We keep getting asked for a small six-axis industrial arm by shops that load lathes, presses and test rigs. They're short of people on the late shift, and the big arms don't fit between their machines. I'd like us to build about 400 a year, as a mid-priced product: not the cheapest, but it has to earn its keep.

It carries 4 kg, gripper included, with the centre of that load up to 80 mm in front of the tool flange. Reach is 610 mm from the base axis to the wrist centre. Count on 120 N at the load when it's thrown about. It should come back to a point within ±0.05 mm, turn at least 150° each way at the base, and have no joint slower than 250°/s. Standing straight up it can't be wider than 220 mm, and two people must be able to lift it, so keep it under 30 kg. It bolts upright to the customers' plates, four M8 on a 152 mm square. Tools go on an ISO 9409-1-31.5-4-M5 flange. Motor power is 1300 W in all, 200 V, from a separate controller that another team is doing. IP40, dry indoor use.

Customers hate snagged cables, so nothing may hang outside the arm. They still want one M12 signal socket and two 4 mm air lines on the forearm. If the mains drops, the arm mustn't sag, and after a three-week shutdown it must still know where it is. We're machine builders with our own machine shop. We can't cut gears, and at this volume expensive steel dies won't pay back.

The designer's answer:

**What the load asks of each joint**

The worst static pose is the arm stretched level. I split the reach into 50 mm of shoulder offset, a 280 mm upper arm and 280 mm from elbow to wrist centre, which makes 610 mm. The flange lies 80 mm further on, and the load's centre another 80.

With estimated link masses, the arm's own weight asks about 39 N m of J2 and 11 N m of J3. The 4 kg adds 39 N × 0.72 m = 28 N m at J2 and 39 × 0.44 = 17 N m at J3. Thrown about, 120 N replaces the 39 N.

| Joint | Steady need | Need at 120 N | Drive, rated / peak |
|---|---|---|---|
| J2 | 67 N m | 125 N m | 87 / 157 N m |
| J3 | 28 N m | 64 N m | 34 / 74 N m |
| J4, wrist bent 90° | 7 N m | 20 N m | 18 / 43 N m |
| J5 | 7 N m | 20 N m | 7.8 / 23 N m |

J6 has 5.4 / 18 N m, so as far as J6 goes, 4 kg may sit 5.4 / 39 = 0.14 m off its axis. With the load 80 mm ahead of the flange as well, J5 allows less. J1 carries no weight, only inertia. That is about 4.3 kg m² with the arm stretched, before the motor's rotor, so its 137 N m peak reaches 330°/s in roughly 0.18 s.

**Gears that hold 0.05 mm**

Planetary gearheads are cheaper, but one arcminute of play at J1 is 0.2 mm at the flange. I use strain wave gears on all six axes, at 50:1 to 100:1. We buy them, since we can't cut gears. The motors are 400, 400, 200, 150, 100 and 50 W, 1300 W in all.

**Fitting the drives into 220 mm**

A 400 W braked motor is 126 mm long. Set on the J2 axis outside its reducer seat, 59 mm from the centre, it would end at 185 mm, where 110 is allowed. I lay it across the shoulder under the axis and drive J2 through a 1:1 belt on 117 mm centres. J3 and J5 are laid out in the same way. J4's motor hangs in a pod under the elbow. J6's sits in the wrist and drives directly.

A housed reducer at J2 is the easy purchase. Outside the 96 mm wide drum of the upper arm it takes 52 mm to its pulley seat, 7 mm more for the pulley, then the cover, so it ends near 112 mm. I can't narrow the drum, because the cables coil inside it. Sunk into the drum, the unit would have to pass through the left cheek. Its 110 mm flange and a bolted seat round it, 8.5 mm wide, come to 127 mm, and the cheek has 125 mm inside its rim. J2, J3, J5 and J6 therefore get bare cup sets of size 25, 20, 14 and 14 in steel housings that we turn. J1 and J4 have room for hollow housed units with their own crossed roller bearings.

The cups are held by small screws close to the axis. At J2, eight M4 give about 32 kN on a mean radius of 15 mm. At a friction of 0.15 that holds 72 N m, less than the rated torque. A diamond-coated foil, with friction of 0.5, brings it to 240 N m.

The upper arm, elbow and wrist each turn on a ball bearing at both sides, so the cups carry torque only. The tool flange runs in a 40 × 51 × 5 crossed roller bearing. 120 N at the load's centre is 97 mm ahead of it, or 11.6 N m. That is equivalent to 120 + 2 × 11.6 / 0.0455 = 630 N, against its 3.1 kN. At the foot, the worst pose is the stretched arm raised by about 35°: 120 N × 1.0 m and about 38 N m from the arm's own weight make 158 N m of tilt. Across the bolts' diagonal of 215 mm that pulls one M8 bolt with about 730 N.

**Cables through six joints**

I allow a moving lead 350° of twist a metre. Half of J1's travel is 170°, so it needs 0.49 m of free lead, and the pedestal is only 174 mm high. A straight run fails. The bundle lies in a coil instead: two full turns of 38 mm radius are 478 mm before the runs in and out are counted. J2 has a coil of 50 mm radius in the drum and J4 one of 30 mm in the forearm. J3 and J5 have loops under the right covers. At J2, J3 and J5 the belts run on the left and the cables on the right, so they don't share a room there.

The harness is held on every link up to the wrist. It passes J1 in a 23 mm acetal tube and J4 in a 15 mm one. The tubes keep it off input shafts turning at up to 5600 rpm.

**Castings and the rest**

The upper arm cut from solid would start as a block of 400 × 152 × 144 mm, 24 kg, and mostly end as swarf. Die casting needs the steel dies that we can't pay back. So the links and covers are sand cast in A356 and delivered as T6, with walls mostly of 4.5 mm (3.5 to 3.8 on covers), 1.1° draft and 2 to 2.5 mm of stock on the main faces. A sand casting wanders, so the cast forks leave 2.5 mm beside their milled drums. The forearm's slot is milled, and leaves 1 mm.

The J2, J3 and J5 reducer housings, the clamp rings and the input shafts are turned in C45, and the bearing seats of housings and shafts are ground. The wrist's visible ring and the tool flange are stainless. Motor plates are laser-cut S235 with slots of ±1 mm for belt tension. The J1 motor hangs from a solid aluminium mount and bracket, because its 35 W must reach the pedestal. Motors, reducers, bearings, belts, connectors and screws are bought.

J1, J2, J3 and J5 have urethane-buffered stops just past their ranges. J2 to J6 have spring brakes; at J2 the brake sees about 67 / 100 = 0.67 N m.

**Putting it together**

The J1 motor goes in through the pedestal's rear window with its belt already round its pulley. The shoulder comes down with the cable tube into the belt's loop, and the flangeless hollow pulley slides up into the belt. On J2 to J5 the reducer's pulley has no flange on the side the belt comes from, so motor, plate and belt slide in as one. The harness is threaded last, then the axes are zeroed with pins and gauges, and the covers go on.

For service, the J2, J3 and J5 belts are reached by taking off one cover. The J1 and J4 belts run round the harness, and must be renewed with it. I accept that in return for a free centre.

**Check against the brief**

- 4 kg at 80 mm: met by the drives' ratings. J5 is tightest, at 7 of 7.8 N m.
- 120 N: met by the drives' peak torques, as a short push; J1 sees 120 × 0.77 = 92 of its 137 N m. When J1, J2 or J3 makes that force itself at full stretch, the links' own inertia comes on top, so the controller has to limit the acceleration there. The tilting capacity of the J1 and J4 units is still to be confirmed with their supplier.
- Reach: met, 610 mm.
- ±0.05 mm: to be tested, as is the stiffness of the castings.
- Base turn: met, ±170°.
- Speed: met in short moves. The slowest is J2 at 285°/s, where its motor turns at 4750 rpm of 6000. With 4 kg at full stretch that takes 67 × 5.0 / 0.7 = 480 W from a 400 W motor, so it can't be kept up.
- Width: met, 196 mm over the arm covers.
- Mass: about 26.5 kg by estimate, to be weighed.
- Foot, flange, socket and air lines: met, with four 9 mm holes for M8 on a 152 mm square, four M5 on a 31.5 mm circle, and one M12 socket and two 4 mm air fittings on the forearm.
- 1300 W at 200 V: met.
- IP40: not shown yet. The J1 and J4 seams are 1 mm wide, right at the limit, with closed reducers behind them. A 1 mm wire must stay out, so both gaps have to be drawn narrower, tolerances included, and then tested.
- Nothing outside: met.
- No sag: J2 to J6 have brakes, but their holding torque and the drop before they close are to be tested. J1 has no brake and can be pushed round when the power is off.
- Position kept: met. A 2.4 Ah pack at 0.3 mA lasts 8000 h, about eleven months.
- Price: not costed. Bought parts, castings and our machining must be priced at 400 a year before we can call it mid-priced.

The weak spots are these. The buffers take the drives' peak torque but not a full-speed crash, so the controller must slow each axis near its ends; J1's stop pin bends in a crash and is replaced. J4 and J6 have no hard stop. With the forearm rolled, J3 has to end at 62° and not 67°, or the forearm meets the upper arm. A plug that stands 27 mm over the M12 socket costs more of that travel: J3 then ends at −198° instead of −205°, and at 54° while the plug points down. The J6 leads bend to an estimated 7.3 diameters, where I want 7.5. Their loop at J5 must be made wider, and they need a life test.

design.py (build123d, millimetres) builds the pieces and their assembly, and ends with product, the parts list, where each made piece names the folder of its shop programs. Its other words: bodies: what moves as one, the first standing still; joins: how the copies of a body hold; joints: a tree, each at 0 in the pose drawn; stops: copies that meet at the end of a range; couples: gears, screws, belts and cables; cables: drawn only; order: each copy with the way it comes from, and how far; show: about six seconds of the product at work; stands: false if it is held, hung or bolted down; mounted: what a wall, door or bench holds; yearly: how many are made in a year; spec: the ratings, loads, sizes and flows of such a product; drives: what moves each axis; tools: tool points with their payload. Part 1 of 5:

FILE: design.py
"""Six-axis industrial arm: 4 kg payload, 610 mm reach."""

import math
from collections import defaultdict, namedtuple
from functools import cache

from build123d import *


# ---- Axes. At zero the upper arm is upright and the forearm level; belts run on the left (+y), cables on the right.
SHOULDER_HEIGHT = 350
SHOULDER_OFFSET = 50
ARM_LENGTH = 280
ELBOW_OFFSET = 11
FOREARM_LENGTH = 280
FLANGE_REACH = 80
POSE = {"J1": 0, "J2": -56, "J3": 36, "J4": 0, "J5": 90, "J6": 0}
TRAVEL = {"J1": (-170, 170), "J2": (-90, 140), "J3": (-205, 67), "J4": (-190, 190), "J5": (-120, 120), "J6": (-360, 360)}

# ---- Castings. The foundry delivers them heat-treated to T6
DRAFT = 1.1  # on the column and on all flanks
SLOPE = math.tan(math.radians(DRAFT))
STOCK = 2.5
WALL = 4.5
COVER_WALL = 3.5
PRINT = 25  # length of a core print
LEAD_IN = 0.5
FORK_GAP = 2.5  # between a milled drum and the cast cheek or prong beside it

# ---- Pedestal and rear box
FOOT = 174
FOOT_CORNER = 12
FOOT_HEIGHT = 19
FOOT_PITCH = 152
FOOT_BOLT = 25  # its length
FOOT_SEAT = 15  # the bolts' seats are cut by a disc from the corners
FOOT_RELIEF = (70, 4)
FOOT_DOWELS = [(-61, -72), (61, 72)]
FOOT_SIDE_HOLES = [(-30, 12), (30, 12)]
PEDESTAL_R = 82
PEDESTAL_HEIGHT = 174
PEDESTAL_BACK = -65
BOX_WIDTH = 124
BOX_BOTTOM = 27
BOX_TOP = 169
BOX_BACK = -143
BOX_CORNER = 10
GASKET, GASKET_GAP = 1, 0.8  # free, and squeezed by a fifth down to the washers in its holes

# ---- Shoulder: its side outline as circles (x, z, radius), hollow ones negative
DRUM_R = 67
SHOULDER_UNDER = 187
SHOULDER_SIDE = [(SHOULDER_OFFSET, SHOULDER_HEIGHT, DRUM_R), (-60, 291, -43), (-57, 221, 24), (-76, SHOULDER_UNDER + 9, 9), (75, SHOULDER_UNDER + 10, 10), (120, 263, -44)]
SHOULDER_SEAM = 70
SHOULDER_CROWN = 93.5
CROWN_R = 400
CROWN_LEAN = 15
NECK = 48  # half width of the upper arm's drum
CHEEK = NECK + FORK_GAP  # inner face of each cheek
FORK_FLOOR = 272
SCOOP_EDGE, SCOOP_SLOPE, SCOOP_SECTION = (59, FORK_FLOOR), 53, (62, 38)  # the hollow in the front: where it leaves the floor, its fall, and its half width and radius
SKIRT_BOTTOM = PEDESTAL_HEIGHT + 1
LUG_REACH = 94
LUG_WIDTH, LUG_FLARE = 9, 20  # at its tip, and inside the skirt
HUMP_PAD = (-72, -50, 22, 1.2)  # the raised pad on the rear hump: x from, x to, half width, height

# ---- Upper arm, from J2
ELBOW_R = 53
BARREL = (-24, 120, 51)
ARM_BACK_R = 400
ARM_FRONT_R = 170
ARM_SEAM = 76
ARM_CROWN = 98
ARM_BEVEL = (17, 12)  # the cover's sloping band: width, height
NECK_SIDES = NECK - 1  # as cast, above the drum
ELBOW_DRUM = 56  # half width of the elbow housing between the prongs
PRONG = ELBOW_DRUM + FORK_GAP  # inner face of each prong
SADDLE = (-40, 129, 40)  # the round floor of the fork
SADDLE_SLOPE, SADDLE_RUN = 35, 64  # its flat front: the way that it faces, and its length
SADDLE_BLEND = 24
NECK_HOLLOW = 70
NECK_RIB = (7, 16, 208)  # thickness, height and angle on the hollow: it backs the place that lands on the J2 buffers
NECK_BOLT = (18, 78)  # the last stop of J2 forward, behind its buffers
NECK_PLUGS, NECK_PLUG_Y = (0, -53), 39  # their angles and place on the drum
PLUG_THREAD = 4

# ---- Elbow housing, from the J4 line above J3. A section is (half width, half height, fullness)
ELBOW_SECTION = (53, 51, 0.74)
ELBOW_FRONT = 78
ELBOW_BACK = -44
POD_WIDTH = 65
POD_BOTTOM = -84
POD_FRONT = 62
POD_CORNER = 20
POD_BLEND = 4
CAP_BACK = -88
ELBOW_BOLT, ELBOW_BOLT_SEAT = (64, -13), -54.5  # the striker of both J3 stops

# ---- Forearm: sections along the J4 line
FOREARM_BACK = ELBOW_FRONT + 1
FOREARM_ROWS = [(FOREARM_BACK - 6, 52.5, 50.8, 0.735), (120, 62, 51, 0.79), (170, 66.5, 49, 0.85), (225, 67.5, 45.5, 0.88), (FOREARM_LENGTH + 2, 67, 42.5, 0.9)]
FOREARM_SEAM = 41
SLOT, SLOT_STOCK = 35, 1.5  # inner face of each prong, milled
SLOT_END = 196

# ---- Wrist, from J5
WRIST_DRUM_R = 42
WRIST_HALF = 34
WRIST_R = 37
WRIST_FRONT = 59
WRIST_BLEND = 3
WRIST_PLUG_Y = 18
RING_D = 75
RING_FRONT = 72
RING_SEAMS = (62.5, 66.5)  # a turned line, and the joint of housing and retainer

# ---- Drives
PITCH = {2: 0.4, 3: 0.5, 4: 0.7, 5: 0.8, 6: 1.0, 8: 1.25}
CLEAR = {3: 3.4, 4: 4.5, 5: 5.5, 6: 6.6, 8: 9}
HEAD = {3: (5.5, 2.5), 4: (7, 3), 5: (8.5, 4), 6: (10, 5), 8: (13, 6)}  # ISO 4762: head, key
SLIP = 0.04  # a pilot's clearance, off the shaft
TIGHT_TINY, TIGHT_SMALL, TIGHT = 0.007, 0.009, 0.01  # a bearing's seat on a shaft, k5: up to 6 mm across, up to 10, and over
SNUG, SNUG_LARGE = 0.012, 0.02  # and in a housing, N7: up to 30 mm across, and over
FLOAT = 0.015  # the pilot bearing of each input shaft slides in its seat, and a tool in the flange's recess, H7
EASY = 0.015  # a ring that stands still under its load slides on its seat, g6
PIN_FIT = 0.01  # a dowel is this tight in its link, and this loose in what it locates
END_PLAY = 0.3  # the second bearing of each axle stands this far off its shoulder; on the links a shim fills the gap

# J2, J3, J5 and J6 have no room for housed strain wave units. Stock cup component sets with their data sheets' sizes are built in, each with its input hub turned into the cup.
# Heights count from the circular spline's seat toward the input. One size of screw serves the spline, the output and the hub.
Cup = namedtuple("Cup", "size outside width circle screws screw teeth reach boss boss_thick bore out_circle out_screws hub hub_length shaft")
CUP_25 = Cup(25, 85, 10, 75, 16, 4, 63.5, 21.8, 40, 5.3, 20, 30, 8, 25.1, 5.2, 11)
CUP_20 = Cup(20, 70, 7.5, 62, 12, 3, 50.8, 21.3, 32, 4.3, 16, 24, 8, 20.9, 4.7, 9)
CUP_14 = Cup(14, 50, 6, 44, 6, 3, 35.56, 18.5, 23, 3, 11, 17, 6, 14.6, 4, 6)
CUPS = {"J2": CUP_25, "J3": CUP_20, "J5": CUP_14, "J6": CUP_14}
RATIOS = {"J2": 100, "J3": 80, "J5": 80, "J6": 50}
# A clamp ring's spigot alone centres each cup on its link. A diamond-coated foil under the cup, with a friction of 0.5 or more, carries the torque.
CLAMP_THICK, CLAMP_SPIGOT, FOIL, CUP_RELIEF = 5.5, 2, 0.1, 0.8
# The steel housings of J2 and J3 stand in the left cheek and prong, and carry the link on a bearing. The flange's seat is level with the top of the circular spline.
Case = namedtuple("Case", "cup flange thick circle screws pilot inside bearing")
CASE_25 = Case(CUP_25, 107, 9, 98, 12, 90, 66, (75, 95, 10))  # 6815
CASE_20 = Case(CUP_20, 86, 8, 80, 12, 74, 53, (60, 78, 10))  # 6812
# The hollow units have the catalogue's bore and both its bolt circles. J1 stands on its circular spline, J4 hangs on its flexspline.
# Heights count from the flange's seat toward the circular spline.
Hollow = namedtuple("Hollow", "size ratio flange thick circle screws screw body depth reach spline_circle spline_screws bore shaft hub hub_circle hub_end")
HOLLOW_25 = Hollow(25, 80, 110, 24, 102, 12, 4, 90, 2.5, 34.5, 77, 16, 29, 35, 42, 35.5, 52)
HOLLOW_17 = Hollow(17, 80, 84, 7, 74, 12, 3, 64, 28.5, 20, 54, 16, 19, 24, 32, 25.5, -35.5)
J1_SEAT = 148
J2_SEAT = 59
J3_SEAT = 65
J4_SEAT = 68
J5_SEAT = FOREARM_SEAM + 4
J5_BEARING = (45, 58, 7)  # 6809
J5_PILOT, J5_FLANGE, J5_CIRCLE, J5_RECESS = 49, 62, 56, 2  # the housing in the left prong
# The dowel that clocks each hollow unit's output: diameter, length, circle, angle
Dowel = namedtuple("Dowel", "d length circle turn")
DOWELS = {"J1": Dowel(4, 10, HOLLOW_25.circle, 15), "J4": Dowel(3, 10, HOLLOW_17.spline_circle, 11.25)}
# The pilot alone centres the unit. The dowel's head is a diamond, which bears only along the bolt circle and leaves over 0.07 (J1) and 0.05 (J4) each way along the radius.
DIAMOND_LAND, DIAMOND_ANGLE, DIAMOND_SLIP = 0.8, 60, 0.025  # width of its two lands, angle between its flanks, and its clearance off the size
# J6, from J5: the motor's face, the circular spline's seat, and the crossed roller bearing of the tool flange
J6_FACE, J6_SEAT, J6_BEARING = 42, 51.5, (40, 51, 5)
J6_BODY, J6_CIRCLE, J6_CLAMP = 58, 66, 3
ADAPTER_BORE = 36  # the wave generator passes it, on the motor's shaft
RING_SCREW_SEAT = RING_FRONT - 2
FLANGE_DISC = 55

# Tool flange, ISO 9409-1-31.5-4-M5
TOOL_SPIGOT = (40, 6)
TOOL_RECESS = (20, 5)
TOOL_CIRCLE = 31.5
TOOL_DOWEL, TOOL_THREAD = (5, 6), (5, 6)  # size, depth

# Servo motors
Frame = namedtuple("Frame", "side corner flange circle screw pilot pilot_height shaft shaft_length plate")
FRAME_60 = Frame(60, 8, 6, 70, 4, 50, 3, 14, 25, 4)
FRAME_40 = Frame(40, 5, 5, 46, 3, 30, 2.5, 8, 18, 3)
FRAME_40_SLIM = FRAME_40._replace(shaft=CUP_14.shaft)
Motor = namedtuple("Motor", "watts frame stator brake encoder flying_leads", defaults=(False,))
MOTORS = {"J1": Motor(400, FRAME_60, 68, 0, 16), "J2": Motor(400, FRAME_60, 76, 34, 16), "J3": Motor(200, FRAME_60, 50, 28, 16),
          "J4": Motor(150, FRAME_40, 58, 24, 14), "J5": Motor(100, FRAME_40, 46, 24, 14), "J6": Motor(50, FRAME_40_SLIM, 38, 24, 14, True)}
ROUND_BRAKE = 36  # the flying leads pass beside it
PLUG = 8  # the plugs of the small motors are this square, and pass the J4 tube one after the other

# Belts, 3 mm round tooth, all 1:1
BELT_PITCH = 3
BELT_LAND = 0.38
BELT_BACK = 0.8
GROOVE_DEPTH, GROOVE_R, GROOVE_FLANK, TOOTH_TIP_R = 1.28, 0.9, 9, 0.3  # the tooth space of an HTD 3M pulley
Belt = namedtuple("Belt", "teeth centres width rim")
BELTS = {"J1": Belt(56, 75, 9, 1), "J2": Belt(48, 117, 9, 1), "J3": Belt(40, 165, 9, 1), "J4": Belt(36, 57, 6, 1), "J5": Belt(30, 114, 6, 0.8)}
J1_MOTOR = (-BELTS["J1"].centres, 0)
J1_MOTOR_FACE = 117
J2_LEAN = 8  # the belt's line from the vertical
J3_LEAN = 10
J2_MOTOR = (SHOULDER_OFFSET - BELTS["J2"].centres * math.sin(math.radians(J2_LEAN)), SHOULDER_HEIGHT - BELTS["J2"].centres * math.cos(math.radians(J2_LEAN)))
J3_MOTOR = (-BELTS["J3"].centres * math.sin(math.radians(J3_LEAN)), ARM_LENGTH - BELTS["J3"].centres * math.cos(math.radians(J3_LEAN)))
J4_MOTOR = (0, -BELTS["J4"].centres)
J4_PLATE_FRONT = 19
J4_SLIDEWAY = (28.6, 14, 8)  # half width, half height and corner: milled down the whole pod, 1 mm clear of the plate
J5_MOTOR = (FOREARM_LENGTH - BELTS["J5"].centres, 0)
# Where each motor plate is screwed down, from its motor's axis, and the way in which its slots run
PLATE_SCREWS = {"J1": [(-34, -19), (-34, 19)], "J2": [(-38, -20), (-38, 20), (10, 38)], "J3": [(31, 22), (-22, 31), (22, -31)],
                "J4": [(-24, 0), (24, 0)], "J5": [(0, -27), (0, 27), (-27, 0)]}
PLATE_SLIDE = {"J2": 90, "J3": 90, "J4": 90, "J5": 0}
SLIDE = 2
MOTOR_TURN = {"J3": SADDLE_SLOPE}  # one flat of this motor lies under the saddle's front
# The J1 motor is bolted under an aluminium mount, which slides on the bracket. The two lead its 35 W into the pedestal at 0.5 K/W, over bare faces with heat paste.
MOUNT = (70, 84, 30)  # length, width, height
MOUNT_BACK, MOUNT_FLOOR, MOUNT_ROOM = -40, 6, 31.5  # from the motor's axis and face; the belt drops in between the room's wall and the pulley's flange
MOUNT_STOCK = 1
MOUNT_NOSE = 18  # the height of the half that reaches through the window
J1_SLACKEN = 3
BRACKET = (55, 84, 15)
BRACKET_UNDER = J1_MOTOR_FACE + MOUNT[2]
BRACKET_SCREWS = [(-34, 155), (34, 155)]

# ---- Buffered stops just past the ranges. J4 and J6 are limited by the controller alone.
# The buffers are polyurethane rubber of 90 Shore A. Each bears its drive's peak torque; the controller slows every axis toward the ends of its range.
STOP_X, STOP_D, STOP_DEPTH, STOP_TOP = -94, 14, 11, 184  # J1: a soft steel sleeve in the bracket. It bends to take a crash at full speed.
STOP_BUFFER = 19
J1_STOP, NECK_STOPS = TRAVEL["J1"][1] + 1.4, (TRAVEL["J2"][0] - 1.2, TRAVEL["J2"][1] + 1)
NECK_BUFFERS, NECK_BUFFER = [(-8, -25), (-8, 25)], (20, 6)  # J2 backward: on the floor of the shoulder's fork
FRONT_BUFFER, FRONT_BUFFER_Y, NECK_STROKE = 20, 2, 6  # J2 forward: the neck lands on two blocks over the floor's front edge. Their width, inner faces, and stroke in degrees
ELBOW_STOPS = (TRAVEL["J3"][0] - 0.5, TRAVEL["J3"][1] + 0.5)  # J3: the elbow's bolt runs into two notches in the right prong, and meets a long block in each
ELBOW_BUFFER, STOP_PIN = (16, 8, 25), (6, 16)  # width, thickness, degrees from its face to the pin that holds it
STOP_NOTCH = (18, PRONG + 6)  # width, floor
NECK_NOTCH = (14, CHEEK + 7)
WRIST_STOP = TRAVEL["J5"][1] + 0.5  # J5: a plain pin in the right prong runs in a groove of the wrist body, with a long block at each end
WRIST_TRACK = (35, 9, 6.5)  # radius, width, depth
WRIST_STRIKER, WRIST_BUFFER = (8, 16), (8.4, 6, 21)
FOLD_ROOM = 63.5  # about the J4 line: the forearm rolls between the prongs' rear edges when it is folded right back

# ---- Zero references. A pin goes through two holes under the right cover (J2, J3, J5), or a gauge lies in two notches across the seam (J1, J4).
# J6 is set by a gauge between the flange's dowel hole and the milled side of the wrist body.
ZERO_PIN = 4
ZERO_HOLES = {"J2": (50, 0), "J3": (0, 43), "J5": (32, 9)}  # from the axis
ZERO_NOTCH = (5, 3)  # width, depth
J1_ZERO, J4_ZERO = (81.5, 135), (50, 270)  # radius, angle

# Support bearings and the hollow rings that carry them
Support = namedtuple("Support", "bore outside width pilot length flange thick circle inside")
RING_50 = Support(50, 65, 7, 55, 10, 72, 3.5, 64, 43)
RING_40 = Support(40, 52, 7, 44, FOREARM_SEAM - WRIST_HALF, 60, 3, 52, 34)
TUBE_SEAT, TUBE_FLANGE = {"J1": 52, "J4": 46}, 2
J4_WAY = 42
ELBOW_BUSH, ELBOW_BUSH_AT, ELBOW_EAR = 21, (-35, -5), 6  # its hole and place, and the thickness of the ear that holds it

# ---- Leads. Each is a set of finely stranded robot cores in thin-wall ETFE, wrapped in PTFE tape.
MAIN_LEAD, SIGNAL_LEAD, EARTH_LEAD = 3.2, 2.5, 2.8  # J1 to J3 power; all others; protective earth
AIR_TUBE = 4  # polyurethane, 2.5 bore, least bend radius 10
LAY = SIGNAL_LEAD + 0.1  # from one lead to the next
LEAD_BEND, LEAST_BEND = 5, 3.2  # diameters, where they lie still: leads of several cores; single wires and the air tubes
BUNDLE, ELBOW_BUNDLE, BASE_BUNDLE = 10, 12, 14.5  # eight leads, ten, and up to fourteen
# The bundle crosses J1, J2 and J4 in a coil and J3 in a loop, which wind and unwind like a torsion spring. The air tubes are heat-set to that shape at the middle of each range,
# and the greased leads are laced loosely to them.
BENDS = {"J1": 34, "J2": 35, "J3": 30, "J4": 26, "J5": 22}  # the bundle's least radius between the two holds of each joint
Coil = namedtuple("Coil", "link side centre radius hand levels pitch")  # levels: of the four quarters of its first full turn; hand: 1 if it runs anticlockwise
COILS = {"J1": Coil("base", "+Z", (8, 0), 38, 1, (49, 53, 57, 60), 15),
         "J2": Coil("upper arm", "+Y", (0, 0), 50, -1, (7, 3, -1, -4), -15),
         "J4": Coil("forearm", "+X", (-3, -8), 30, -1, (127, 132, 114, 115), 11)}
COIL_TURNS, COIL_START = 2, 135
# The corners of the further part turn that leads from each coil to its joint's bore
SPIRALS = {"J1": [(-26, 69, 59), (-36, -3, 88), (4, -2, 117)], "J2": [(18, 1, -31), (-55, 16, -39)],
           "J4": [(95, 0, 0), (120, 19, 34), (118, 88, -27), (97, -31, -35)]}
J3_LOOP = [(21, -81, -61), (43, -78, 44), (-19, -81, 27), (-62, -78, -61), (15, -88, -62), (19, -87, -1)]  # its corners, from the axis
J5_LOOP = [(25, -56, 25), (25, -53, -27), (-95, -53, -27), (-95, -54, 25), (-25, -57, 25), (-11, -65, -15)]  # the same, of the J6 motor's two leads
J5_LOOP_ENDS = (10, 29)  # its first corner past the forearm's clip, and its last before the motor

# ---- Covers and plates
NOTCH, FOREARM_NOTCH = 9, 7.5
SHOULDER_COVER_SCREWS = [(60, 411), (-11, 295), (-78, 195), (77, 195), (72, 278)]
SHOULDER_NOTCHES = (80, 185, 215, -35, -15)  # the way in which each screw's notch opens
SHOULDER_COVER_SEAT = 77
ARM_COVER_SCREWS = [(45.5, 264), (-48.5, 277), (-72, 143), (22, 128)]
ARM_NOTCHES = (-20, 180, 170, 0)
ARM_COVER_SEAT = 83
FOREARM_COVER_SCREWS = [(84.5, 35), (84.5, -35), (207, 40), (207, -40), (FOREARM_LENGTH + 37, 0)]
FOREARM_NOTCHES = (135, -135, 90, -90, 0)
FOREARM_COVER_SEAT = 44
CAP_SCREWS = [(44, 20), (-44, 20), (38, -35), (-38, -35)]
CAP_NOTCHES = (15, 165, -42, -138)
CAP_SEAT = ELBOW_BACK - 9
BOX_SCREWS = [(y, z) for y in (-53, 53) for z in (BOX_BOTTOM + 9, BOX_TOP - 9)]
BOX_SEAT = PEDESTAL_BACK - 12
BOX_WINDOW = (-49, 49, 31.5, 137, 12)
PANEL = (-54, 54, 40, 156, 6)
PANEL_SCREWS = [(y, z) for y in (-36, 36) for z in (46, 150)]
PANEL_THICK = 4
POWER_AT, ENCODER_AT = (-19, 72), (36, 104)
PANEL_USER_AT, PANEL_AIR_AT = (39, 62), [(42, 79), (29, 79)]
EARTH_AT, OUTER_EARTH_AT = (12, 79), (12, 56)
Shell = namedtuple("Shell", "flange body pitch mouth clamp")
POWER_SHELL, ENCODER_SHELL = Shell(39.7, 32.5, 31.8, 35, 10), Shell(31, 23, 24.6, 25, 7.7)  # MIL-DTL-38999, shells 21 and 15
BOARD_AT, BOARD, BOARD_HOLES = (-17, 129), (64, 26), [(-28, -9), (28, -9), (28, 9), (-28, 9)]
BOARD_PLUGS = (-20, -10, 13)  # battery, its successor, encoders
BATTERY_AT, BATTERY = (5, 105), (15, 51)
STANDOFF, BOARD_THICK = 8, 1.6
BOTTOM_PLATE = (155, 2)
BOTTOM_SCREWS = 143
FOREARM_HATCH = (32, 7, 61, 35)  # radius, half straight, opening, screws
HATCH_THICK = 2
USER_X, USER_SEAT, USER_THICK = 122, 48, 3
USER_AIR = [(USER_X - 14, 0), (USER_X + 14, 0)]
USER_SCREWS = [(USER_X - 28, 0), (USER_X + 28, 0)]
JACK_X, JACK_SCREWS, JACK_SEAT = 194, 6.5, FOREARM_SEAM - 1.5
JACK_BLOCK, JACK_HEIGHT = (8, 20, 6.5), 3.2
J5_POCKETS = ((36, 62.3), (33, 64.3))  # diameter and floor, milled in the forearm cover for the motor's and the reducer's pulley
BASE_CLIP, SHOULDER_CLIP, ARM_CLIP, COIL_CLIP, FOREARM_CLIP = (30, 38), (7, 286), (-30, 182), (128, -7), (226, 16)
SHOULDER_CLIP_LEAN, ARM_CLIP_LEAN = 20, 17
CLIP_ARM = {22: 19, 17: 16, 15: 15, 14: 14, 8: 10}
CLIP_GRIP = {22: BASE_BUNDLE, 17: ELBOW_BUNDLE, 14: BUNDLE, 8: 2 * SIGNAL_LEAD}  # what each size of tie is drawn down to
SHOULDER_FLOOR, ARM_FLOOR = J2_SEAT + 1.5, J3_SEAT + 3.5  # the cast floors under the covers
BASE_RIB, HOLDER_THICK, HOLDER_SCREWS = 44, 3, (46, 55)  # the clip in the pedestal hangs on a strip under this rib, which leaves the way to the reducer screws free
SPOT_FACE = 1
# The earth tag of each link: side, place, level, and the way in which its barrel points
EARTH_TAGS = {"base": ("-X", (-22, 142), PEDESTAL_BACK, 180), "shoulder": ("-Y", (46, 290), SPOT_FACE - SHOULDER_FLOOR, -90), "upper arm": ("-Y", (-55, 204), SPOT_FACE - ARM_FLOOR, -90),
              "elbow": ("-X", (-29, 17), ELBOW_BACK, 0), "forearm": ("-Y", (202, -20), -FOREARM_SEAM, 180)}


# ======== Outlines and plain bodies

def chain(circles, grow=0.0):
    """A face whose edge runs anticlockwise round the circles (u, v, radius) and along their tangents."""
    circles = [(u, v, r + grow) for u, v, r in circles]
    headings = []
    for (u0, v0, r0), (u1, v1, r1) in zip(circles, circles[1:] + circles[:1]):
        sine = (r1 - r0) / math.hypot(u1 - u0, v1 - v0)
        headings.append(math.atan2(v1 - v0, u1 - u0) - math.asin(sine if abs(sine) < 1 - 1e-9 else round(sine)))
    edges = []
    for k, circle in enumerate(circles):
        on = lambda c, a: Vector(c[0] + c[2] * math.sin(a), c[1] - c[2] * math.cos(a))
        come, go = headings[k - 1], headings[k]
        turn = (go - come) % math.tau if circle[2] > 0 else -((come - go) % math.tau)
        edges.append(Edge.make_three_point_arc(on(circle, come), on(circle, come + turn / 2), on(circle, go)))
        start, end = on(circle, go), on(circles[(k + 1) % len(circles)], go)
        if (end - start).length > 1e-4:
            edges.append(Edge.make_line(start, end))
    return Face(Wire(edges))


def bridge(a, b, radius):
    """The arc that leads without a kink from circle a to circle b."""
    span, to_a, to_b = math.dist(a[:2], b[:2]), abs(radius - a[2]), abs(radius - b[2])
    turn = math.atan2(b[1] - a[1], b[0] - a[0]) + math.copysign(math.acos((span**2 + to_a**2 - to_b**2) / (2 * span * to_a)), radius)
    return (a[0] + to_a * math.cos(turn), a[1] + to_a * math.sin(turn), radius)


def oblong(u0, u1, v0, v1, radius):
    return [(u0 + radius, v0 + radius, radius), (u1 - radius, v0 + radius, radius), (u1 - radius, v1 - radius, radius), (u0 + radius, v1 - radius, radius)]


def outline(circles, grow=0.0):
    if len(circles) > 1:
        return chain(circles, grow)
    u, v, radius = circles[0]
    return Face(Wire(Edge.make_circle(radius + grow, Plane((u, v, 0)))))


def ring_of(count, diameter, centre=(0, 0), start=0):
    turns = [math.radians(start + 360 * k / count) for k in range(count)]
    return [(centre[0] + diameter / 2 * math.cos(a), centre[1] + diameter / 2 * math.sin(a)) for a in turns]


def polar(radius, turn, centre=(0, 0)):
    return ring_of(1, 2 * radius, centre, turn)[0]


SIDE = Plane((0, 0, 0), (1, 0, 0), (0, -1, 0))  # u = x, v = z
END = Plane((0, 0, 0), (0, 1, 0), (1, 0, 0))  # u = y, v = z


def stack(plane, circles, levels):
    """A solid through the outline at each (height, growth)."""
    return Solid.make_loft([plane.offset(h) * outline(circles, grow).outer_wire() for h, grow in levels], ruled=True)


def across(circles, y0, y1, true_at, grow=0.0):
    """A side outline drawn from y0 to y1, with draft from the parting y = 0; it has its own size at y = true_at."""
    levels = [y1, 0, y0] if y0 < 0 < y1 else [y1, y0]
    return stack(SIDE, circles, [(-y, grow + (true_at - abs(y)) * SLOPE) for y in levels])


def block(x0, x1, y0, y1, z0, z1):
    return Solid.make_box(x1 - x0, y1 - y0, z1 - z0, Plane((x0, y0, z0)))


def rod(plane, at, diameter, h0, h1):
    return Solid.make_cylinder(diameter / 2, abs(h1 - h0), Plane(plane.from_local_coords((*at, min(h0, h1))), plane.x_dir, plane.z_dir))


def turned(profile, plane=Plane.XY):
    """A solid of revolution from (radius, height) corners."""
    return plane * Solid.revolve(Face(Wire.make_polygon([(r, 0, h) for r, h in profile])), 360, Axis.Z)


def quarters(x, half_width, half_height, fullness):
    """The four curves of a full, rounded section across x; top and bottom fall away from the parting."""
    fall = fullness * half_width * SLOPE * 1.2
    poles = [(0, half_height), (fullness * half_width, half_height - fall), (half_width, fullness * half_height), (half_width, 0)]
    return [Edge.make_bezier(*[(x, a * y, b * z) for y, z in poles[::way]]) for a, b, way in ((1, 1, 1), (1, -1, -1), (-1, -1, 1), (-1, 1, -1))]


def tube(rows, grow=0.0):
    return Solid.make_loft([Wire(quarters(x, w + grow, h + grow, k)) for x, w, h, k in rows])


def hull(circles):
    """Those of the equal circles that a band round them all touches, anticlockwise."""
    def half(points):
        kept = []
        for p in points:
            while len(kept) > 1 and (kept[-1][0] - kept[-2][0]) * (p[1] - kept[-2][1]) - (kept[-1][1] - kept[-2][1]) * (p[0] - kept[-2][0]) <= 1e-6:
                kept.pop()
            kept.append(p)
        return kept[:-1]
    circles = sorted((round(u, 6), round(v, 6), r) for u, v, r in circles)
    return half(circles) + half(circles[::-1])


def shifted(items, by):
    return [(item[0] + by[0], item[1] + by[1], *item[2:]) for item in items]


def square(centre, half, radius, turn=0):
    return [(u, v, radius) for u, v in ring_of(4, 2 * math.sqrt(2) * (half - radius), centre, 225 + turn)]


def arc_slot(plane, at, radius, width, start, end, h0, h1):
    """A slot with round ends along an arc, or a ring if the arc closes."""
    if end - start >= 360:
        return rod(plane, at, 2 * radius + width, h0, h1) - rod(plane, at, 2 * radius - width, h0, h1)
    path = Edge.make_three_point_arc(*[polar(radius, turn, at) for turn in (start, (start + end) / 2, end)])
    return Solid.extrude(plane.offset(h0) * Face(Wire([path]).offset_2d(width / 2)), plane.z_dir * (h1 - h0))


def arc_pad(radius, width, sweep):
    """The outline of a block along an arc: its face lies on the u axis, and its far end is round."""
    inner, outer = radius - width / 2, radius + width / 2
    face = [(math.sqrt(r * r - 1), 1, 1) for r in (inner + 1, outer - 1)]
    return [(*polar(radius, sweep), width / 2), (0, 0, -inner), *face, (0, 0, outer)]


def prism(plane, circles, h0, h1, grow=0.0):
    return Solid.extrude(plane.offset(h0) * outline(circles, grow), plane.z_dir * (h1 - h0))


def meeting(part, first, second):
    """The edges of the part along which two bodies meet."""
    skins = first.shells()[0], second.shells()[0]
    return [e for e in part.edges() if all(skin.distance_to(e @ t) < 0.002 for t in (0.5, 0.2, 0.8) for skin in skins)]


def round_gap(body, gap, radius, up_to_x=math.inf):
    """The body less the gap, with the rim of the gap rounded."""
    with BuildPart() as fork:
        add(body)
        add(gap, mode=Mode.SUBTRACT)
        fillet([e for e in meeting(fork, body, gap) if (e @ 0.5).X < up_to_x], radius)
    return fork.part


def blend(first, second, radius):
    """Two bodies as one, with a fillet where they meet."""
    with BuildPart() as both:
        add(first)
        add(second)
        fillet(meeting(both, first, second), radius)
    return both.part


def edges_where(part, test):
    return [e for e in part.edges() if test(e.bounding_box())]


# ======== The skin

ARM_TOP = (0, ARM_LENGTH, ELBOW_R)
ARM_SIDE = [ARM_TOP, bridge(ARM_TOP, BARREL, ARM_BACK_R), BARREL, bridge(BARREL, ARM_TOP, -ARM_FRONT_R)]
NECK_DRUM = (0, 0, DRUM_R)
NECK_TOP = (BARREL[0], BARREL[1] - 8, BARREL[2] - 3)
NECK_SIDE = [NECK_DRUM, bridge(NECK_DRUM, NECK_TOP, -NECK_HOLLOW), NECK_TOP]
POD_SECTION = oblong(-POD_WIDTH / 2, POD_WIDTH / 2, POD_BOTTOM, -5, POD_CORNER)
POD_SECTION.insert(1, (0, POD_BOTTOM + POD_CORNER - 0.3, POD_CORNER))


def crown(inset=0.0):
    """The large, leaning cylinder that the faces of the left shoulder cover lie on."""
    lean = math.radians(CROWN_LEAN)
    axis = Plane((SHOULDER_OFFSET, SHOULDER_CROWN - CROWN_R, SHOULDER_HEIGHT), (0, -1, 0), (math.sin(lean), 0, math.cos(lean)))
    return rod(axis, (0, 0), 2 * (CROWN_R - inset), -260, 120)


@cache
def shoulder_cover_skin(inset=0.0, rim=SHOULDER_SEAM):
    with BuildPart() as skin:
        add(across(SHOULDER_SIDE, rim, SHOULDER_CROWN + 5, SHOULDER_SEAM, -inset))
        add(crown(inset), mode=Mode.INTERSECT)
        fillet(edges_where(skin, lambda b: b.min.Y > rim + 1), 5.5 - inset)
    return skin.part


@cache
def arm_cover_skin(inset=0.0, rim=ARM_SEAM):
    band, rise = ARM_BEVEL
    knee, top = ARM_CROWN - rise - inset / 2, ARM_CROWN - inset
    with BuildPart() as skin:
        add(stack(SIDE, ARM_SIDE, [(-y, (ARM_SEAM - y) * SLOPE - inset) for y in (rim, knee)] + [(-top, -band - inset / 3)]))
        fillet(edges_where(skin, lambda b: abs(b.min.Y - knee) < 0.01 and b.size.Y < 0.01), 10 - inset)
        fillet(edges_where(skin, lambda b: b.min.Y > top - 0.01), 20 - inset)
    return skin.part


@cache
def forearm_skin(inset=0.0):
    x, half_width, half_height, fullness = FOREARM_ROWS[-1]
    upper, _, _, lower = quarters(x, half_width - inset, half_height - inset, fullness)
    half = Face(Wire([lower, upper, Edge.make_line(upper @ 1, lower @ 0)]))
    with BuildPart() as skin:
        add(tube(FOREARM_ROWS, -inset))
        revolve(half, Axis((x, 0, 0), (0, 1, 0)), 180)
    return skin.part


@cache
def fork_gap(grow=0.0):
    """What the upper arm leaves free for the elbow housing: two flat sides and a saddle between them."""
    x, z, radius = SADDLE
    section = Rot(0, -SADDLE_SLOPE, 0) * chain(oblong(radius, 290, -PRONG, PRONG, SADDLE_BLEND), grow)
    down = polar(SADDLE_RUN, SADDLE_SLOPE - 90)
    return Pos(x, 0, z) * (Solid.revolve(section, 180 - SADDLE_SLOPE, Axis((0, 0, 0), (0, -1, 0))) + Solid.extrude(section, (down[0], 0, down[1])))


@cache
def cap_skin(inset=0.0, rim=ELBOW_BACK):
    """The back of the elbow: housing and pod run on, and end in a roof-shaped face."""
    half_width, half_height, fullness = ELBOW_SECTION
    taper = lambda x: (x - ELBOW_BACK) * SLOPE * 2 - inset
    roof = [(30, 60, 9), (ELBOW_BACK + 10, 44, 12), (CAP_BACK + 25, -24, 25), (CAP_BACK + 12, -75, 11), (30, -86, 9)]
    with BuildPart() as skin:
        add(tube([(x, half_width + 3.5 * taper(x) + 2.5 * inset, half_height + taper(x), fullness) for x in (CAP_BACK - 5, rim)]))
        add(stack(END, POD_SECTION, [(x, taper(x)) for x in (CAP_BACK - 5, rim)]))
        extrude(SIDE * chain(roof, -inset), amount=70, both=True, mode=Mode.INTERSECT)
        if not inset:
            back = [e for f in skin.faces() if f.geom_type in (GeomType.PLANE, GeomType.CYLINDER) and f.center().X < ELBOW_BACK for e in f.edges()]
            fillet([e for e in back if back.count(e) == 1 and e.center().X < ELBOW_BACK], 3)
    return skin.part


# ======== Machined features. They are listed by the side that they are cut from, in the piece's own coordinates.

Flat = namedtuple("Flat", "name area top level")  # area: u0, u1, v0, v1
Pocket = namedtuple("Pocket", "name shape top floor cored", defaults=(False,))
Track = namedtuple("Track", "name at radius width start end top floor")
Bore = namedtuple("Bore", "name at d top floor cored fit", defaults=(0, False))  # a fit is H7 and has a lead-in
Sunk = namedtuple("Sunk", "name points d top floor")
Drilled = namedtuple("Drilled", "name points d top floor fit", defaults=(False,))
Reamed = namedtuple("Reamed", "name points d top depth")  # blind
TAP_RUNOUT = 3  # pitches of drilled hole under a thread
Tapped = namedtuple("Tapped", "name points size top depth through runout", defaults=(False, TAP_RUNOUT))
Backface = namedtuple("Backface", "name points d level width hole")  # a seat that looks away from the spindle
PLANES = {"X": (END, 1), "Y": (SIDE, -1), "Z": (Plane.XY, 1)}
REAM_STOCK, REAM_RUNOUT = 0.2, 0.7


def removed(side, cut):
    """The solids that one feature takes away."""
    plane, sense = PLANES[side[1]]
    out = sense * (1 if side[0] == "+" else -1)
    spun = lambda at, profile: turned([(r, out * h) for r, h in profile], Plane(plane.from_local_coords((*at, 0)), plane.x_dir, plane.z_dir))
    high = lambda level: level * sense * out
    if isinstance(cut, Flat):
        u0, u1, v0, v1 = cut.area
        return [Solid.extrude(plane.offset(sense * cut.level) * Face(Wire.make_polygon([(u0, v0), (u1, v0), (u1, v1), (u0, v1)])), plane.z_dir * (sense * (cut.top - cut.level) + out))]
    if isinstance(cut, Pocket):
        return [prism(plane, cut.shape, sense * cut.floor, sense * cut.top + out * 0.5)]
    if isinstance(cut, Track):
        return [arc_slot(plane, cut.at, cut.radius, cut.width, cut.start, cut.end, sense * cut.floor, sense * cut.top + out * 0.5)]
    if isinstance(cut, Backface):
        return [rod(plane, at, cut.d, sense * cut.level, sense * cut.level - out * cut.width) for at in cut.points]
    top = high(cut.top)
    if isinstance(cut, (Tapped, Reamed)):
        size, stock, runout = (cut.d, REAM_STOCK, REAM_RUNOUT) if isinstance(cut, Reamed) else (cut.size, PITCH[cut.size], cut.runout * PITCH[cut.size])
        r, core, end = size / 2, (size - stock) / 2, top - cut.depth
        tip = end - runout
        below = [(r, end - 0.2), (0, end - 0.2)] if isinstance(cut, Tapped) and cut.through else [(r, end), (core, end), (core, tip), (0, tip - core * math.tan(math.radians(20)))]
        return [spun(at, [(0, top + 0.2), (r, top + 0.2), *below]) for at in cut.points]
    r, floor = cut.d / 2, high(cut.floor)
    mouth = [(r + LEAD_IN + 0.2, top + 0.2), (r, top - LEAD_IN)] if isinstance(cut, Bore) and cut.fit else [(r, top + 0.2)]
    return [spun(at, [(0, top + 0.2), *mouth, (r, floor), (0, floor)]) for at in ([cut.at] if isinstance(cut, Bore) else cut.points)]


def machine(sides):
    """Cuts the features out of the part that is being built: faces and seats first, then the holes."""
    features = [(side, cut) for side, cuts in sides.items() for cut in cuts]
    for kinds in ((Flat,), (Pocket, Bore, Sunk, Backface), (Track, Drilled, Reamed, Tapped)):
        tools = [solid for side, cut in features if isinstance(cut, kinds) for solid in removed(side, cut)]
        if tools:
            add(tools, mode=Mode.SUBTRACT)


def hollow(outside, *cores):
    """Casts the part that is being built."""
    add(outside)
    for core in cores:
        add(core, mode=Mode.SUBTRACT)


def slot_ends(joint):
    """From the middle of a motor plate's slot to its ends."""
    return ring_of(2, SLIDE, start=PLATE_SLIDE[joint])


def plate_outline(joint):
    frame = MOTORS[joint].frame
    radius = frame.screw + 2
    pull = 0.94 if joint == "J4" else 1
    ears = [(u * pull + du, v + dv, radius) for u, v in PLATE_SCREWS[joint] for du, dv in slot_ends(joint)]
    return hull([(u, v, radius) for u, v in ring_of(4, frame.circle - 3, start=45 + MOTOR_TURN.get(joint, 0))] + ears)


def grown(circles, by):
    return [(u, v, r + by) for u, v, r in circles]


def case_seat(case, at, seat, floor, inner, start):
    """The seat of a reducer housing in a left cheek or prong."""
    return [Bore("seat of the reducer flange", at, case.flange + 1, floor, seat, case.pilot - 5), Bore("reducer bore", at, case.pilot, seat, inner - 0.5, case.pilot - 5, True),
            Tapped("reducer screws", ring_of(case.screws, case.circle, at, start), case.cup.screw, seat, seat - inner, True)]


def dowel_places(joint):
    return [polar(DOWELS[joint].circle / 2, DOWELS[joint].turn)]


def output_screws(cup, at=(0, 0)):
    return ring_of(cup.out_screws, cup.out_circle, at)


def spline_screws(cup):
    return ring_of(cup.screws, cup.circle)


def cup_relief(cup, at, room, web, way=1):
    """way: 1 if the web looks along its axis, -1 if against it."""
    return Track("room under the cup", at, (room + cup.boss) / 4, (room - cup.boss) / 2, 0, 360, web, web - way * CUP_RELIEF)


def cup_output(cup, bearing, at, mouth, web, inside, cored=0):
    """The pocket in a link that takes its left bearing and its cup."""
    _, outside, width = bearing
    room = outside - width / 2 - 1.5
    return [Bore("output bearing seat", at, outside - SNUG_LARGE, mouth, mouth - width, cored, True), Bore("face for the flexspline", at, room, mouth - width, web), cup_relief(cup, at, room, web),
            Bore("pilot of the clamp ring", at, cup.bore, web, web - CLAMP_SPIGOT - END_PLAY, 0, True), Tapped("output screws", output_screws(cup, at), cup.screw, web, web - inside, True)]


def case_levels(case, seat):
    """From the flange's seat: the seat of the circular spline, the top of the link's bearing, and the link's web."""
    spline = seat - case.cup.width
    return spline, spline - case.cup.width - 1, spline - case.cup.reach - FOIL


def case_output(case, at, seat, face, inside):
    _, mouth, web = case_levels(case, seat)
    return [Bore("way in for the bearing", at, case.bearing[1] + 2, face, mouth, case.bearing[1] - 4), *cup_output(case.cup, case.bearing, at, mouth, web, inside)]


def case_bosses(case, at, seat, inside):
    """What stands round that pocket inside the link."""
    web = case_levels(case, seat)[2]
    return [rod(SIDE, at, case.bearing[1] + 2 * WALL + 1, CUP_RELIEF + WALL - web, -seat), rod(SIDE, at, case.cup.boss + 10, -inside, -seat)]


def case_core(case, at, seat, face):
    _, outside, width = case.bearing
    floor = case_levels(case, seat)[1] - width + 1.5
    return across([(*at, outside / 2 - STOCK)], floor, face + PRINT, floor)


def ring_seat(ring, at, seat, floor, inner):
    """The seat of a hollow ring in a right cheek or prong."""
    recess = [Bore("seat of the hollow ring", at, ring.flange + 1, -floor, -seat, ring.pilot - 5)] if floor > seat else []
    return recess + [Bore("bore of the hollow ring", at, ring.pilot, -seat, 0.5 - inner, ring.pilot - 5, True), Tapped("hollow ring screws", ring_of(6, ring.circle, at), 3, -seat, seat - inner, True)]


def bearing_seat(ring, at, face, inside):
    return [Bore("support bearing seat", at, ring.outside - SNUG_LARGE, -face, ring.width - face, ring.outside - 10, True), Bore("shoulder of the bearing", at, ring.outside - 5, ring.width - face, 0.5 - inside, ring.outside - 10)]


def beside(clip, size, turn):
    return polar(CLIP_ARM[size], turn, clip)


def earth_seat(link, cast_face=None):
    _, at, level, _ = EARTH_TAGS[link]
    return [Sunk("seat of the earth tag", [at], 11, cast_face, level)] * bool(cast_face) + [Tapped("earth screw", [at], 4, level, 5)]


def zero_place(joint, at):
    return shifted([ZERO_HOLES[joint]], at)


def zero_notch(place, face, way):
    """way: 1 if the face looks along its axis, -1 if against it."""
    (radius, turn), (width, depth) = place, ZERO_NOTCH
    return Pocket("zero notch", [(*polar(r, turn), width / 2) for r in (radius, radius + 6)], face, face - way * depth)

# ======== Pedestal

FOOT_HOLES = [(x * FOOT_PITCH / 2, y * FOOT_PITCH / 2) for x in (-1, 1) for y in (-1, 1)]
FOOT_OUTLINE = square((0, 0), FOOT / 2, FOOT_CORNER)
DECK_UNDER, DECK_TOP, DECK_BORE = J1_SEAT - 8, J1_SEAT + 2.5, 62
DECK_TURN = 180 / HOLLOW_25.spline_screws  # the belt's runs pass between the screws
J1_DECK_SCREWS = ring_of(HOLLOW_25.spline_screws, HOLLOW_25.spline_circle, start=DECK_TURN)
BOTTOM_SEAT = FOOT_RELIEF[1] + BOTTOM_PLATE[1]
MOUNT_SCREWS = shifted(PLATE_SCREWS["J1"], J1_MOTOR)
BRACKET_BOSS, RIB_THICK = 15, 7
HOLDER_TIP = beside(BASE_CLIP, 22, -90)
HOLDER_HOLES = [(x, HOLDER_TIP[1]) for x in HOLDER_SCREWS]
PEDESTAL_CUTS = {
    "-Z": [Flat("sole", (-95, 95, -95, 95), -STOCK, 0),
           Flat("relief along x", (-95, 95, -FOOT_RELIEF[0] / 2, FOOT_RELIEF[0] / 2), 0, FOOT_RELIEF[1]),
           Flat("relief along y", (-FOOT_RELIEF[0] / 2, FOOT_RELIEF[0] / 2, -95, 95), 0, FOOT_RELIEF[1]),
           Bore("seat of the bottom plate", (0, 0), BOTTOM_PLATE[0] + 1, 0, BOTTOM_SEAT, 100),
           Backface("bolt seats", [(x * 1.19, y * 1.19) for x, y in FOOT_HOLES], 76, FOOT_SEAT, 8, 0),
           Drilled("foot bolts", FOOT_HOLES, CLEAR[8], 0, FOOT_SEAT + 0.5),
           Drilled("dowel holes", FOOT_DOWELS, 6, 0, FOOT_HEIGHT + 0.5, True),
           Tapped("bottom plate screws", ring_of(4, BOTTOM_SCREWS, start=45), 4, BOTTOM_SEAT, 7)],
    "+Z": [Flat("top rim", (-90, 90, -90, 90), PEDESTAL_HEIGHT + STOCK, PEDESTAL_HEIGHT),
           Bore("pilot of the circular spline", (0, 0), HOLLOW_25.body, DECK_TOP, J1_SEAT, DECK_BORE - 5, True),
           Bore("way for the input hub", (0, 0), DECK_BORE, J1_SEAT, DECK_UNDER - 2, DECK_BORE - 5),
           Backface("seat of the reducer screws", [(0, 0)], HOLLOW_25.spline_circle + 11, DECK_UNDER, 4, DECK_BORE),
           Drilled("reducer screws", J1_DECK_SCREWS, CLEAR[4], J1_SEAT, DECK_UNDER - 0.5), zero_notch(J1_ZERO, PEDESTAL_HEIGHT, 1)],
    "-X": [Flat("face of the rear box", (-75, 75, FOOT_HEIGHT + 4, PEDESTAL_HEIGHT + 10), PEDESTAL_BACK - 6, PEDESTAL_BACK),
           Pocket("window for the motor", oblong(*BOX_WINDOW), PEDESTAL_BACK, PEDESTAL_BACK + 9),
           Pocket("way for the motor shaft", oblong(-10, 10, J1_MOTOR_FACE + MOUNT_FLOOR, BRACKET_UNDER - 2, 8), PEDESTAL_BACK, PEDESTAL_BACK + 9),
           Tapped("bracket screws", BRACKET_SCREWS, 8, PEDESTAL_BACK, BRACKET_BOSS, True),
           Tapped("box screws", BOX_SCREWS, 4, PEDESTAL_BACK, 7), *earth_seat("base")]}
PEDESTAL_JIG = {
    "-Z": [Tapped("clip holder screws", HOLDER_HOLES, 4, BASE_RIB, RIB_THICK, True)],
    "-Y": [Tapped("holes for a locating bar", FOOT_SIDE_HOLES, 6, -FOOT / 2, 9)],
    "+Y": [Tapped("holes for a locating bar", FOOT_SIDE_HOLES, 6, FOOT / 2, 9)]}


@cache
def pedestal_outside():
    top, foot_r = PEDESTAL_HEIGHT + STOCK, PEDESTAL_R + (PEDESTAL_HEIGHT - FOOT_HEIGHT) * SLOPE
    bounds = lambda circles, z1: stack(Plane.XY, circles, [(-STOCK, 0), (z1, -(z1 + STOCK) * SLOPE)])
    with BuildPart() as body:
        with BuildSketch(Plane.XZ) as column:
            Polygon((0, -STOCK), (130, -STOCK), (130, FOOT_HEIGHT), (foot_r, FOOT_HEIGHT), (PEDESTAL_R, top), (0, top), align=None)
            fillet([v for v in column.vertices() if abs(v.X - foot_r) < 0.01], 3)
        revolve(axis=Axis.Z)
        add(bounds(FOOT_OUTLINE, top + 5), mode=Mode.INTERSECT)
        add(stack(Plane.XY, oblong(-130, PEDESTAL_BACK - STOCK - 2.2, -120, 120, 3), [(FOOT_HEIGHT, 0), (top + 1, (top - FOOT_HEIGHT) * SLOPE)]), mode=Mode.SUBTRACT)
        add(bounds(oblong(PEDESTAL_BACK - STOCK - 2.8, -30, -BOX_WIDTH / 2 - 3, BOX_WIDTH / 2 + 3, 5), BOX_TOP))
    return body.part


@cache
def pedestal_core():
    inside, ledge, top = PEDESTAL_R - 6, FOOT_HEIGHT - 2, PEDESTAL_HEIGHT + STOCK
    bore, boss = DECK_BORE / 2 - STOCK, HOLLOW_25.body / 2 - 2
    with BuildPart() as core:
        with BuildSketch(Plane.XZ) as section:
            Polygon((0, -PRINT), (64.5, -PRINT), (65, -STOCK), (65, ledge), (inside + 3, ledge), (inside + 0.5, DECK_UNDER + 2.5), (boss + 6, DECK_UNDER + 2.5), (boss, DECK_UNDER - 1.5),
                    (bore, DECK_UNDER - 1.5), (bore, DECK_TOP), (inside + 0.5, DECK_TOP), (inside, top), (inside - 0.5, top + PRINT), (0, top + PRINT), align=None)
            fillet([v for v in section.vertices() if v.X > inside and v.Y < PEDESTAL_HEIGHT], 3)
        revolve(axis=Axis.Z)
        add(stack(Plane.XY, oblong(-130, PEDESTAL_BACK + 7, -120, 120, 3), [(-PRINT - 1, 0.5), (-STOCK, 0), (top, 0), (top + PRINT + 1, 0.6)]), mode=Mode.SUBTRACT)
        for y, z in BRACKET_SCREWS:
            add(prism(END, [(y, J1_SEAT, 7.5), (y, z, 7.5)], PEDESTAL_BACK, PEDESTAL_BACK + BRACKET_BOSS), mode=Mode.SUBTRACT)
        add(prism(Plane.XY, [(*HOLDER_HOLES[0], 6), (PEDESTAL_R, HOLDER_TIP[1], 9)], BASE_RIB, BASE_RIB + RIB_THICK), mode=Mode.SUBTRACT)
        for y, z in BOX_SCREWS:
            add(rod(END, (y, z), 12, PEDESTAL_BACK, PEDESTAL_BACK + 13), mode=Mode.SUBTRACT)
    return core.part


@cache
def make_pedestal():
    with BuildPart() as pedestal:
        hollow(pedestal_outside(), pedestal_core())
        machine(PEDESTAL_CUTS)
        machine(PEDESTAL_JIG)
    return pedestal.part


BOX_FRONT = PEDESTAL_BACK - GASKET_GAP
STOP_SEAT = BOX_TOP - 1
BOX_OUTLINE = oblong(-BOX_WIDTH / 2, BOX_WIDTH / 2, BOX_BOTTOM, BOX_TOP, BOX_CORNER)
BOX_CUTS = {
    "+X": [Flat("rim", (-70, 70, BOX_BOTTOM - 8, BOX_TOP + 8), BOX_FRONT + 2, BOX_FRONT), Drilled("box screws", BOX_SCREWS, CLEAR[4], BOX_FRONT, BOX_SEAT - 0.5)],
    "-X": [Sunk("counterbores", BOX_SCREWS, 8, BOX_BACK, BOX_SEAT), Tapped("connector plate screws", PANEL_SCREWS, 4, BOX_BACK, 6, True)],
    "+Z": [Sunk("seat of the J1 buffer", [(STOP_X, 0)], STOP_BUFFER + 1, BOX_TOP, STOP_SEAT), Drilled("way for the J1 stop", [(STOP_X, 0)], STOP_D + 2, STOP_SEAT, BOX_TOP - 5.5)]}


@cache
def rear_box_blank():
    """The outside of the casting, and its core."""
    rim = BOX_FRONT + 2
    drawn = lambda circles, x0, x1, way=1: stack(END, circles, [(x, way * (x - BOX_FRONT) * SLOPE) for x in (x0, x1)])
    with BuildPart() as room:
        add(drawn(grown(BOX_OUTLINE, -3.8), BOX_BACK + 6, rim + 1))
        fillet(room.faces().sort_by(Axis.X)[0].edges(), 3)
        add([drawn(square((y + math.copysign(5, y), z + math.copysign(5, z - POWER_AT[1])), 11, 6), BOX_BACK, rim + 2, -1) for y, z in BOX_SCREWS], mode=Mode.SUBTRACT)
        add(drawn(oblong(-52, 52, 52, 146, 6), BOX_BACK - 1, BOX_BACK + 12))
    with BuildPart() as box:
        add(drawn(BOX_OUTLINE, BOX_BACK, rim))
        fillet(box.faces().sort_by(Axis.X)[0].edges(), 5.5)
    return box.part, room.part


@cache
def make_rear_box():
    with BuildPart() as box:
        hollow(*rear_box_blank())
        machine(BOX_CUTS)
    return box.part


BRACKET_BACK, BRACKET_TOP = PEDESTAL_BACK - BRACKET[0], BRACKET_UNDER + BRACKET[2]
BRACKET_SEAT = BRACKET_UNDER + 6  # of the mount's screws


def mount_slots(width):
    return [[(x - SLIDE, y, width / 2), (x + J1_SLACKEN, y, width / 2)] for x, y in MOUNT_SCREWS]


BRACKET_CUTS = {
    "-X": [Drilled("bracket screws", BRACKET_SCREWS, 8.4, BRACKET_BACK, PEDESTAL_BACK + 0.5)],
    "+Z": [*[Pocket("room for a screw", slot, BRACKET_TOP, BRACKET_SEAT) for slot in mount_slots(12.6)],
           *[Pocket("slot for a screw", slot, BRACKET_SEAT, BRACKET_UNDER - 0.3) for slot in mount_slots(CLEAR[6])],
           Bore("seat of the J1 stop", (STOP_X, 0), STOP_D, BRACKET_TOP, BRACKET_TOP - STOP_DEPTH, 0, True),
           Tapped("stop screw", [(STOP_X, 0)], 5, BRACKET_TOP - STOP_DEPTH, BRACKET[2] - STOP_DEPTH, True)]}


@cache
def make_j1_bracket():
    with BuildPart() as bracket:
        with Locations((PEDESTAL_BACK, 0, BRACKET_UNDER)):
            Box(*BRACKET, align=(Align.MAX, Align.CENTER, Align.MIN))
        machine(BRACKET_CUTS)
    return bracket.part


MOUNT_FRONT = MOUNT_BACK + MOUNT[0]
MOUNT_CUTS = {
    "-Z": [Flat("face for the motor", (MOUNT_BACK - 2, MOUNT_FRONT + 2, -45, 45), -MOUNT_STOCK, 0), Bore("pilot of the motor", (0, 0), FRAME_60.pilot, 0, MOUNT_FLOOR + 0.5, 0, True),
           Tapped("motor screws", ring_of(4, FRAME_60.circle, start=45), FRAME_60.screw, 0, 7.4)],
    "+Z": [Flat("face for the bracket", (MOUNT_BACK - 2, MOUNT_FRONT + 2, -45, 45), MOUNT[2] + MOUNT_STOCK, MOUNT[2]), Flat("nose", (0, MOUNT_FRONT + 2, -45, 45), MOUNT[2], MOUNT_NOSE),
           Pocket("room for pulley and belt", [(x, 0, MOUNT_ROOM) for x in (0, MOUNT_FRONT + 1)], MOUNT[2], MOUNT_FLOOR), Tapped("mount screws", PLATE_SCREWS["J1"], 6, MOUNT[2], 14)]}


def make_j1_motor_mount():
    with BuildPart() as mount:
        with Locations((MOUNT_BACK, 0, 0)):
            Box(*MOUNT, align=(Align.MIN, Align.CENTER, Align.MIN))
        machine(MOUNT_CUTS)
    return mount.part


# ======== Shoulder

J2_AT = (SHOULDER_OFFSET, SHOULDER_HEIGHT)
J1_OUTPUT = J1_SEAT + HOLLOW_25.reach
J1_PILOT = J1_OUTPUT + HOLLOW_25.depth
J1_FLOOR, J1_WAY = J1_OUTPUT + 11, 43  # the floor of the shoulder, and the way for the cables in it
SHOULDER_FACE = (-100, 130, SHOULDER_UNDER - 0.6, SHOULDER_HEIGHT + 80)
SKIRT_STEP = (-45, 45, SHOULDER_FACE[2], SHOULDER_FACE[2] + 20)
NECK_SWING = math.hypot(*NECK_BOLT)
NOTCH_END = math.degrees(math.atan2(*NECK_BOLT[::-1]) + (NECK_NOTCH[0] - HEAD[6][0]) / 2 / NECK_SWING) - NECK_STOPS[1] - NECK_STROKE
SHOULDER_CUTS = {
    "-Z": [Flat("rim of the skirt", (-100, 100, -90, 90), SKIRT_BOTTOM - 4.5, SKIRT_BOTTOM),
           Bore("seat of the reducer flange", (0, 0), HOLLOW_25.flange + 6, J1_OUTPUT - 2, J1_OUTPUT, HOLLOW_25.body - 5),
           Bore("pilot of the reducer", (0, 0), HOLLOW_25.body, J1_OUTPUT, J1_PILOT + END_PLAY, J1_WAY, True),
           Bore("seat of the cable tube", (0, 0), TUBE_SEAT["J1"], J1_PILOT + END_PLAY, J1_PILOT + TUBE_FLANGE, J1_WAY),
           Tapped("reducer screws", ring_of(HOLLOW_25.screws, HOLLOW_25.circle), 4, J1_OUTPUT, 12.2),
           Reamed("dowel hole", dowel_places("J1"), DOWELS["J1"].d - PIN_FIT, J1_OUTPUT, DOWELS["J1"].length / 2), zero_notch(J1_ZERO, SKIRT_BOTTOM, -1)],
    "+Y": [Flat("step on the skirt", SKIRT_STEP, PEDESTAL_R, SHOULDER_SEAM + 1), Flat("cover face", SHOULDER_FACE, SHOULDER_SEAM + STOCK, SHOULDER_SEAM),
           *case_seat(CASE_25, J2_AT, J2_SEAT, SHOULDER_FLOOR, CHEEK, 15 - J2_LEAN),
           Pocket("seat of the motor plate", grown(shifted(plate_outline("J2"), J2_MOTOR), 1.2), SHOULDER_FLOOR, J2_SEAT),
           Tapped("motor plate screws", shifted(PLATE_SCREWS["J2"], J2_MOTOR), 4, J2_SEAT, J2_SEAT - CHEEK, True),
           Tapped("cover screws", SHOULDER_COVER_SCREWS, 3, SHOULDER_SEAM, 7)],
    "-Y": [Flat("step on the skirt", SKIRT_STEP, -PEDESTAL_R, -SHOULDER_SEAM - 1), Flat("cover face", SHOULDER_FACE, -SHOULDER_SEAM - STOCK, -SHOULDER_SEAM),
           *ring_seat(RING_50, J2_AT, NECK + RING_50.length, SHOULDER_FLOOR, CHEEK),
           Tapped("cable clip", [beside(SHOULDER_CLIP, 22, -SHOULDER_CLIP_LEAN)], 4, -SHOULDER_FLOOR, SHOULDER_FLOOR - CHEEK, True), *earth_seat("shoulder", -SHOULDER_FLOOR),
           Drilled("zero hole", zero_place("J2", J2_AT), ZERO_PIN, -SHOULDER_FLOOR, 0.5 - CHEEK, True),
           Tapped("cover screws", SHOULDER_COVER_SCREWS, 3, -SHOULDER_SEAM, 7)]}


def scoop(grow=0.0):
    """The hollow in the shoulder's front that the neck dips into."""
    (x, z), (half_width, radius), (run, rise) = SCOOP_EDGE, SCOOP_SECTION, polar(1, 180 - SCOOP_SLOPE)
    return prism(Plane((x, 0, z), (0, 1, 0), (run, 0, rise)), oblong(-half_width, half_width, -90, 0, radius), -50, 25, grow)


@cache
def shoulder_outside():
    face, low = SHOULDER_SEAM + STOCK, SKIRT_BOTTOM - STOCK
    with BuildPart() as lug:
        add(prism(Plane.XY, [(PEDESTAL_R - 8, 0, LUG_FLARE / 2), (LUG_REACH - LUG_WIDTH / 2, 0, LUG_WIDTH / 2)], low, SHOULDER_UNDER + 2))
        add(across([(LUG_REACH - 3, SHOULDER_UNDER - 5.5, 4), (72, SHOULDER_UNDER - 4, 5), (72, low, 1), (LUG_REACH, low, 1)], -LUG_FLARE, LUG_FLARE, 0), mode=Mode.INTERSECT)
    with BuildPart() as skirt:
        add(turned([(0, low - 3), (PEDESTAL_R, low - 3), (PEDESTAL_R, SHOULDER_UNDER - 0.8), (PEDESTAL_R - 14, SHOULDER_UNDER + 1.5), (0, SHOULDER_UNDER + 1.5)]))
        add(lug.part)
        add(across(oblong(-120, 120, low, 260, 5), -90, 90, PEDESTAL_R), mode=Mode.INTERSECT)
    with BuildPart() as body:
        add(across(SHOULDER_SIDE, -face, face, SHOULDER_SEAM))
        add(skirt.part)
        x0, x1, half_width, height = HUMP_PAD
        add(prism(Plane.XY, oblong(x0, x1, -half_width, half_width, 4), SHOULDER_SIDE[2][1], FORK_FLOOR) & across(SHOULDER_SIDE, -face, face, SHOULDER_SEAM, height))
    return body.part


@cache
def shoulder_fork():
    with BuildPart() as gap:
        add(across(oblong(-60, 145, 255, 445, 20), -CHEEK, CHEEK, 0))
        add(block(-100, 130, -60, 60, 220, FORK_FLOOR), mode=Mode.SUBTRACT)
        add(scoop() & across(oblong(-60, 145, 200, 445, 20), -CHEEK, CHEEK, 0, -2))
    width, floor = NECK_NOTCH
    with BuildPart() as fork:
        add(round_gap(shoulder_outside(), gap.part, 2))
        add(arc_slot(SIDE, J2_AT, NECK_SWING, width, NOTCH_END, NOTCH_END + 20, CHEEK - 1, floor), mode=Mode.SUBTRACT)
    return fork.part
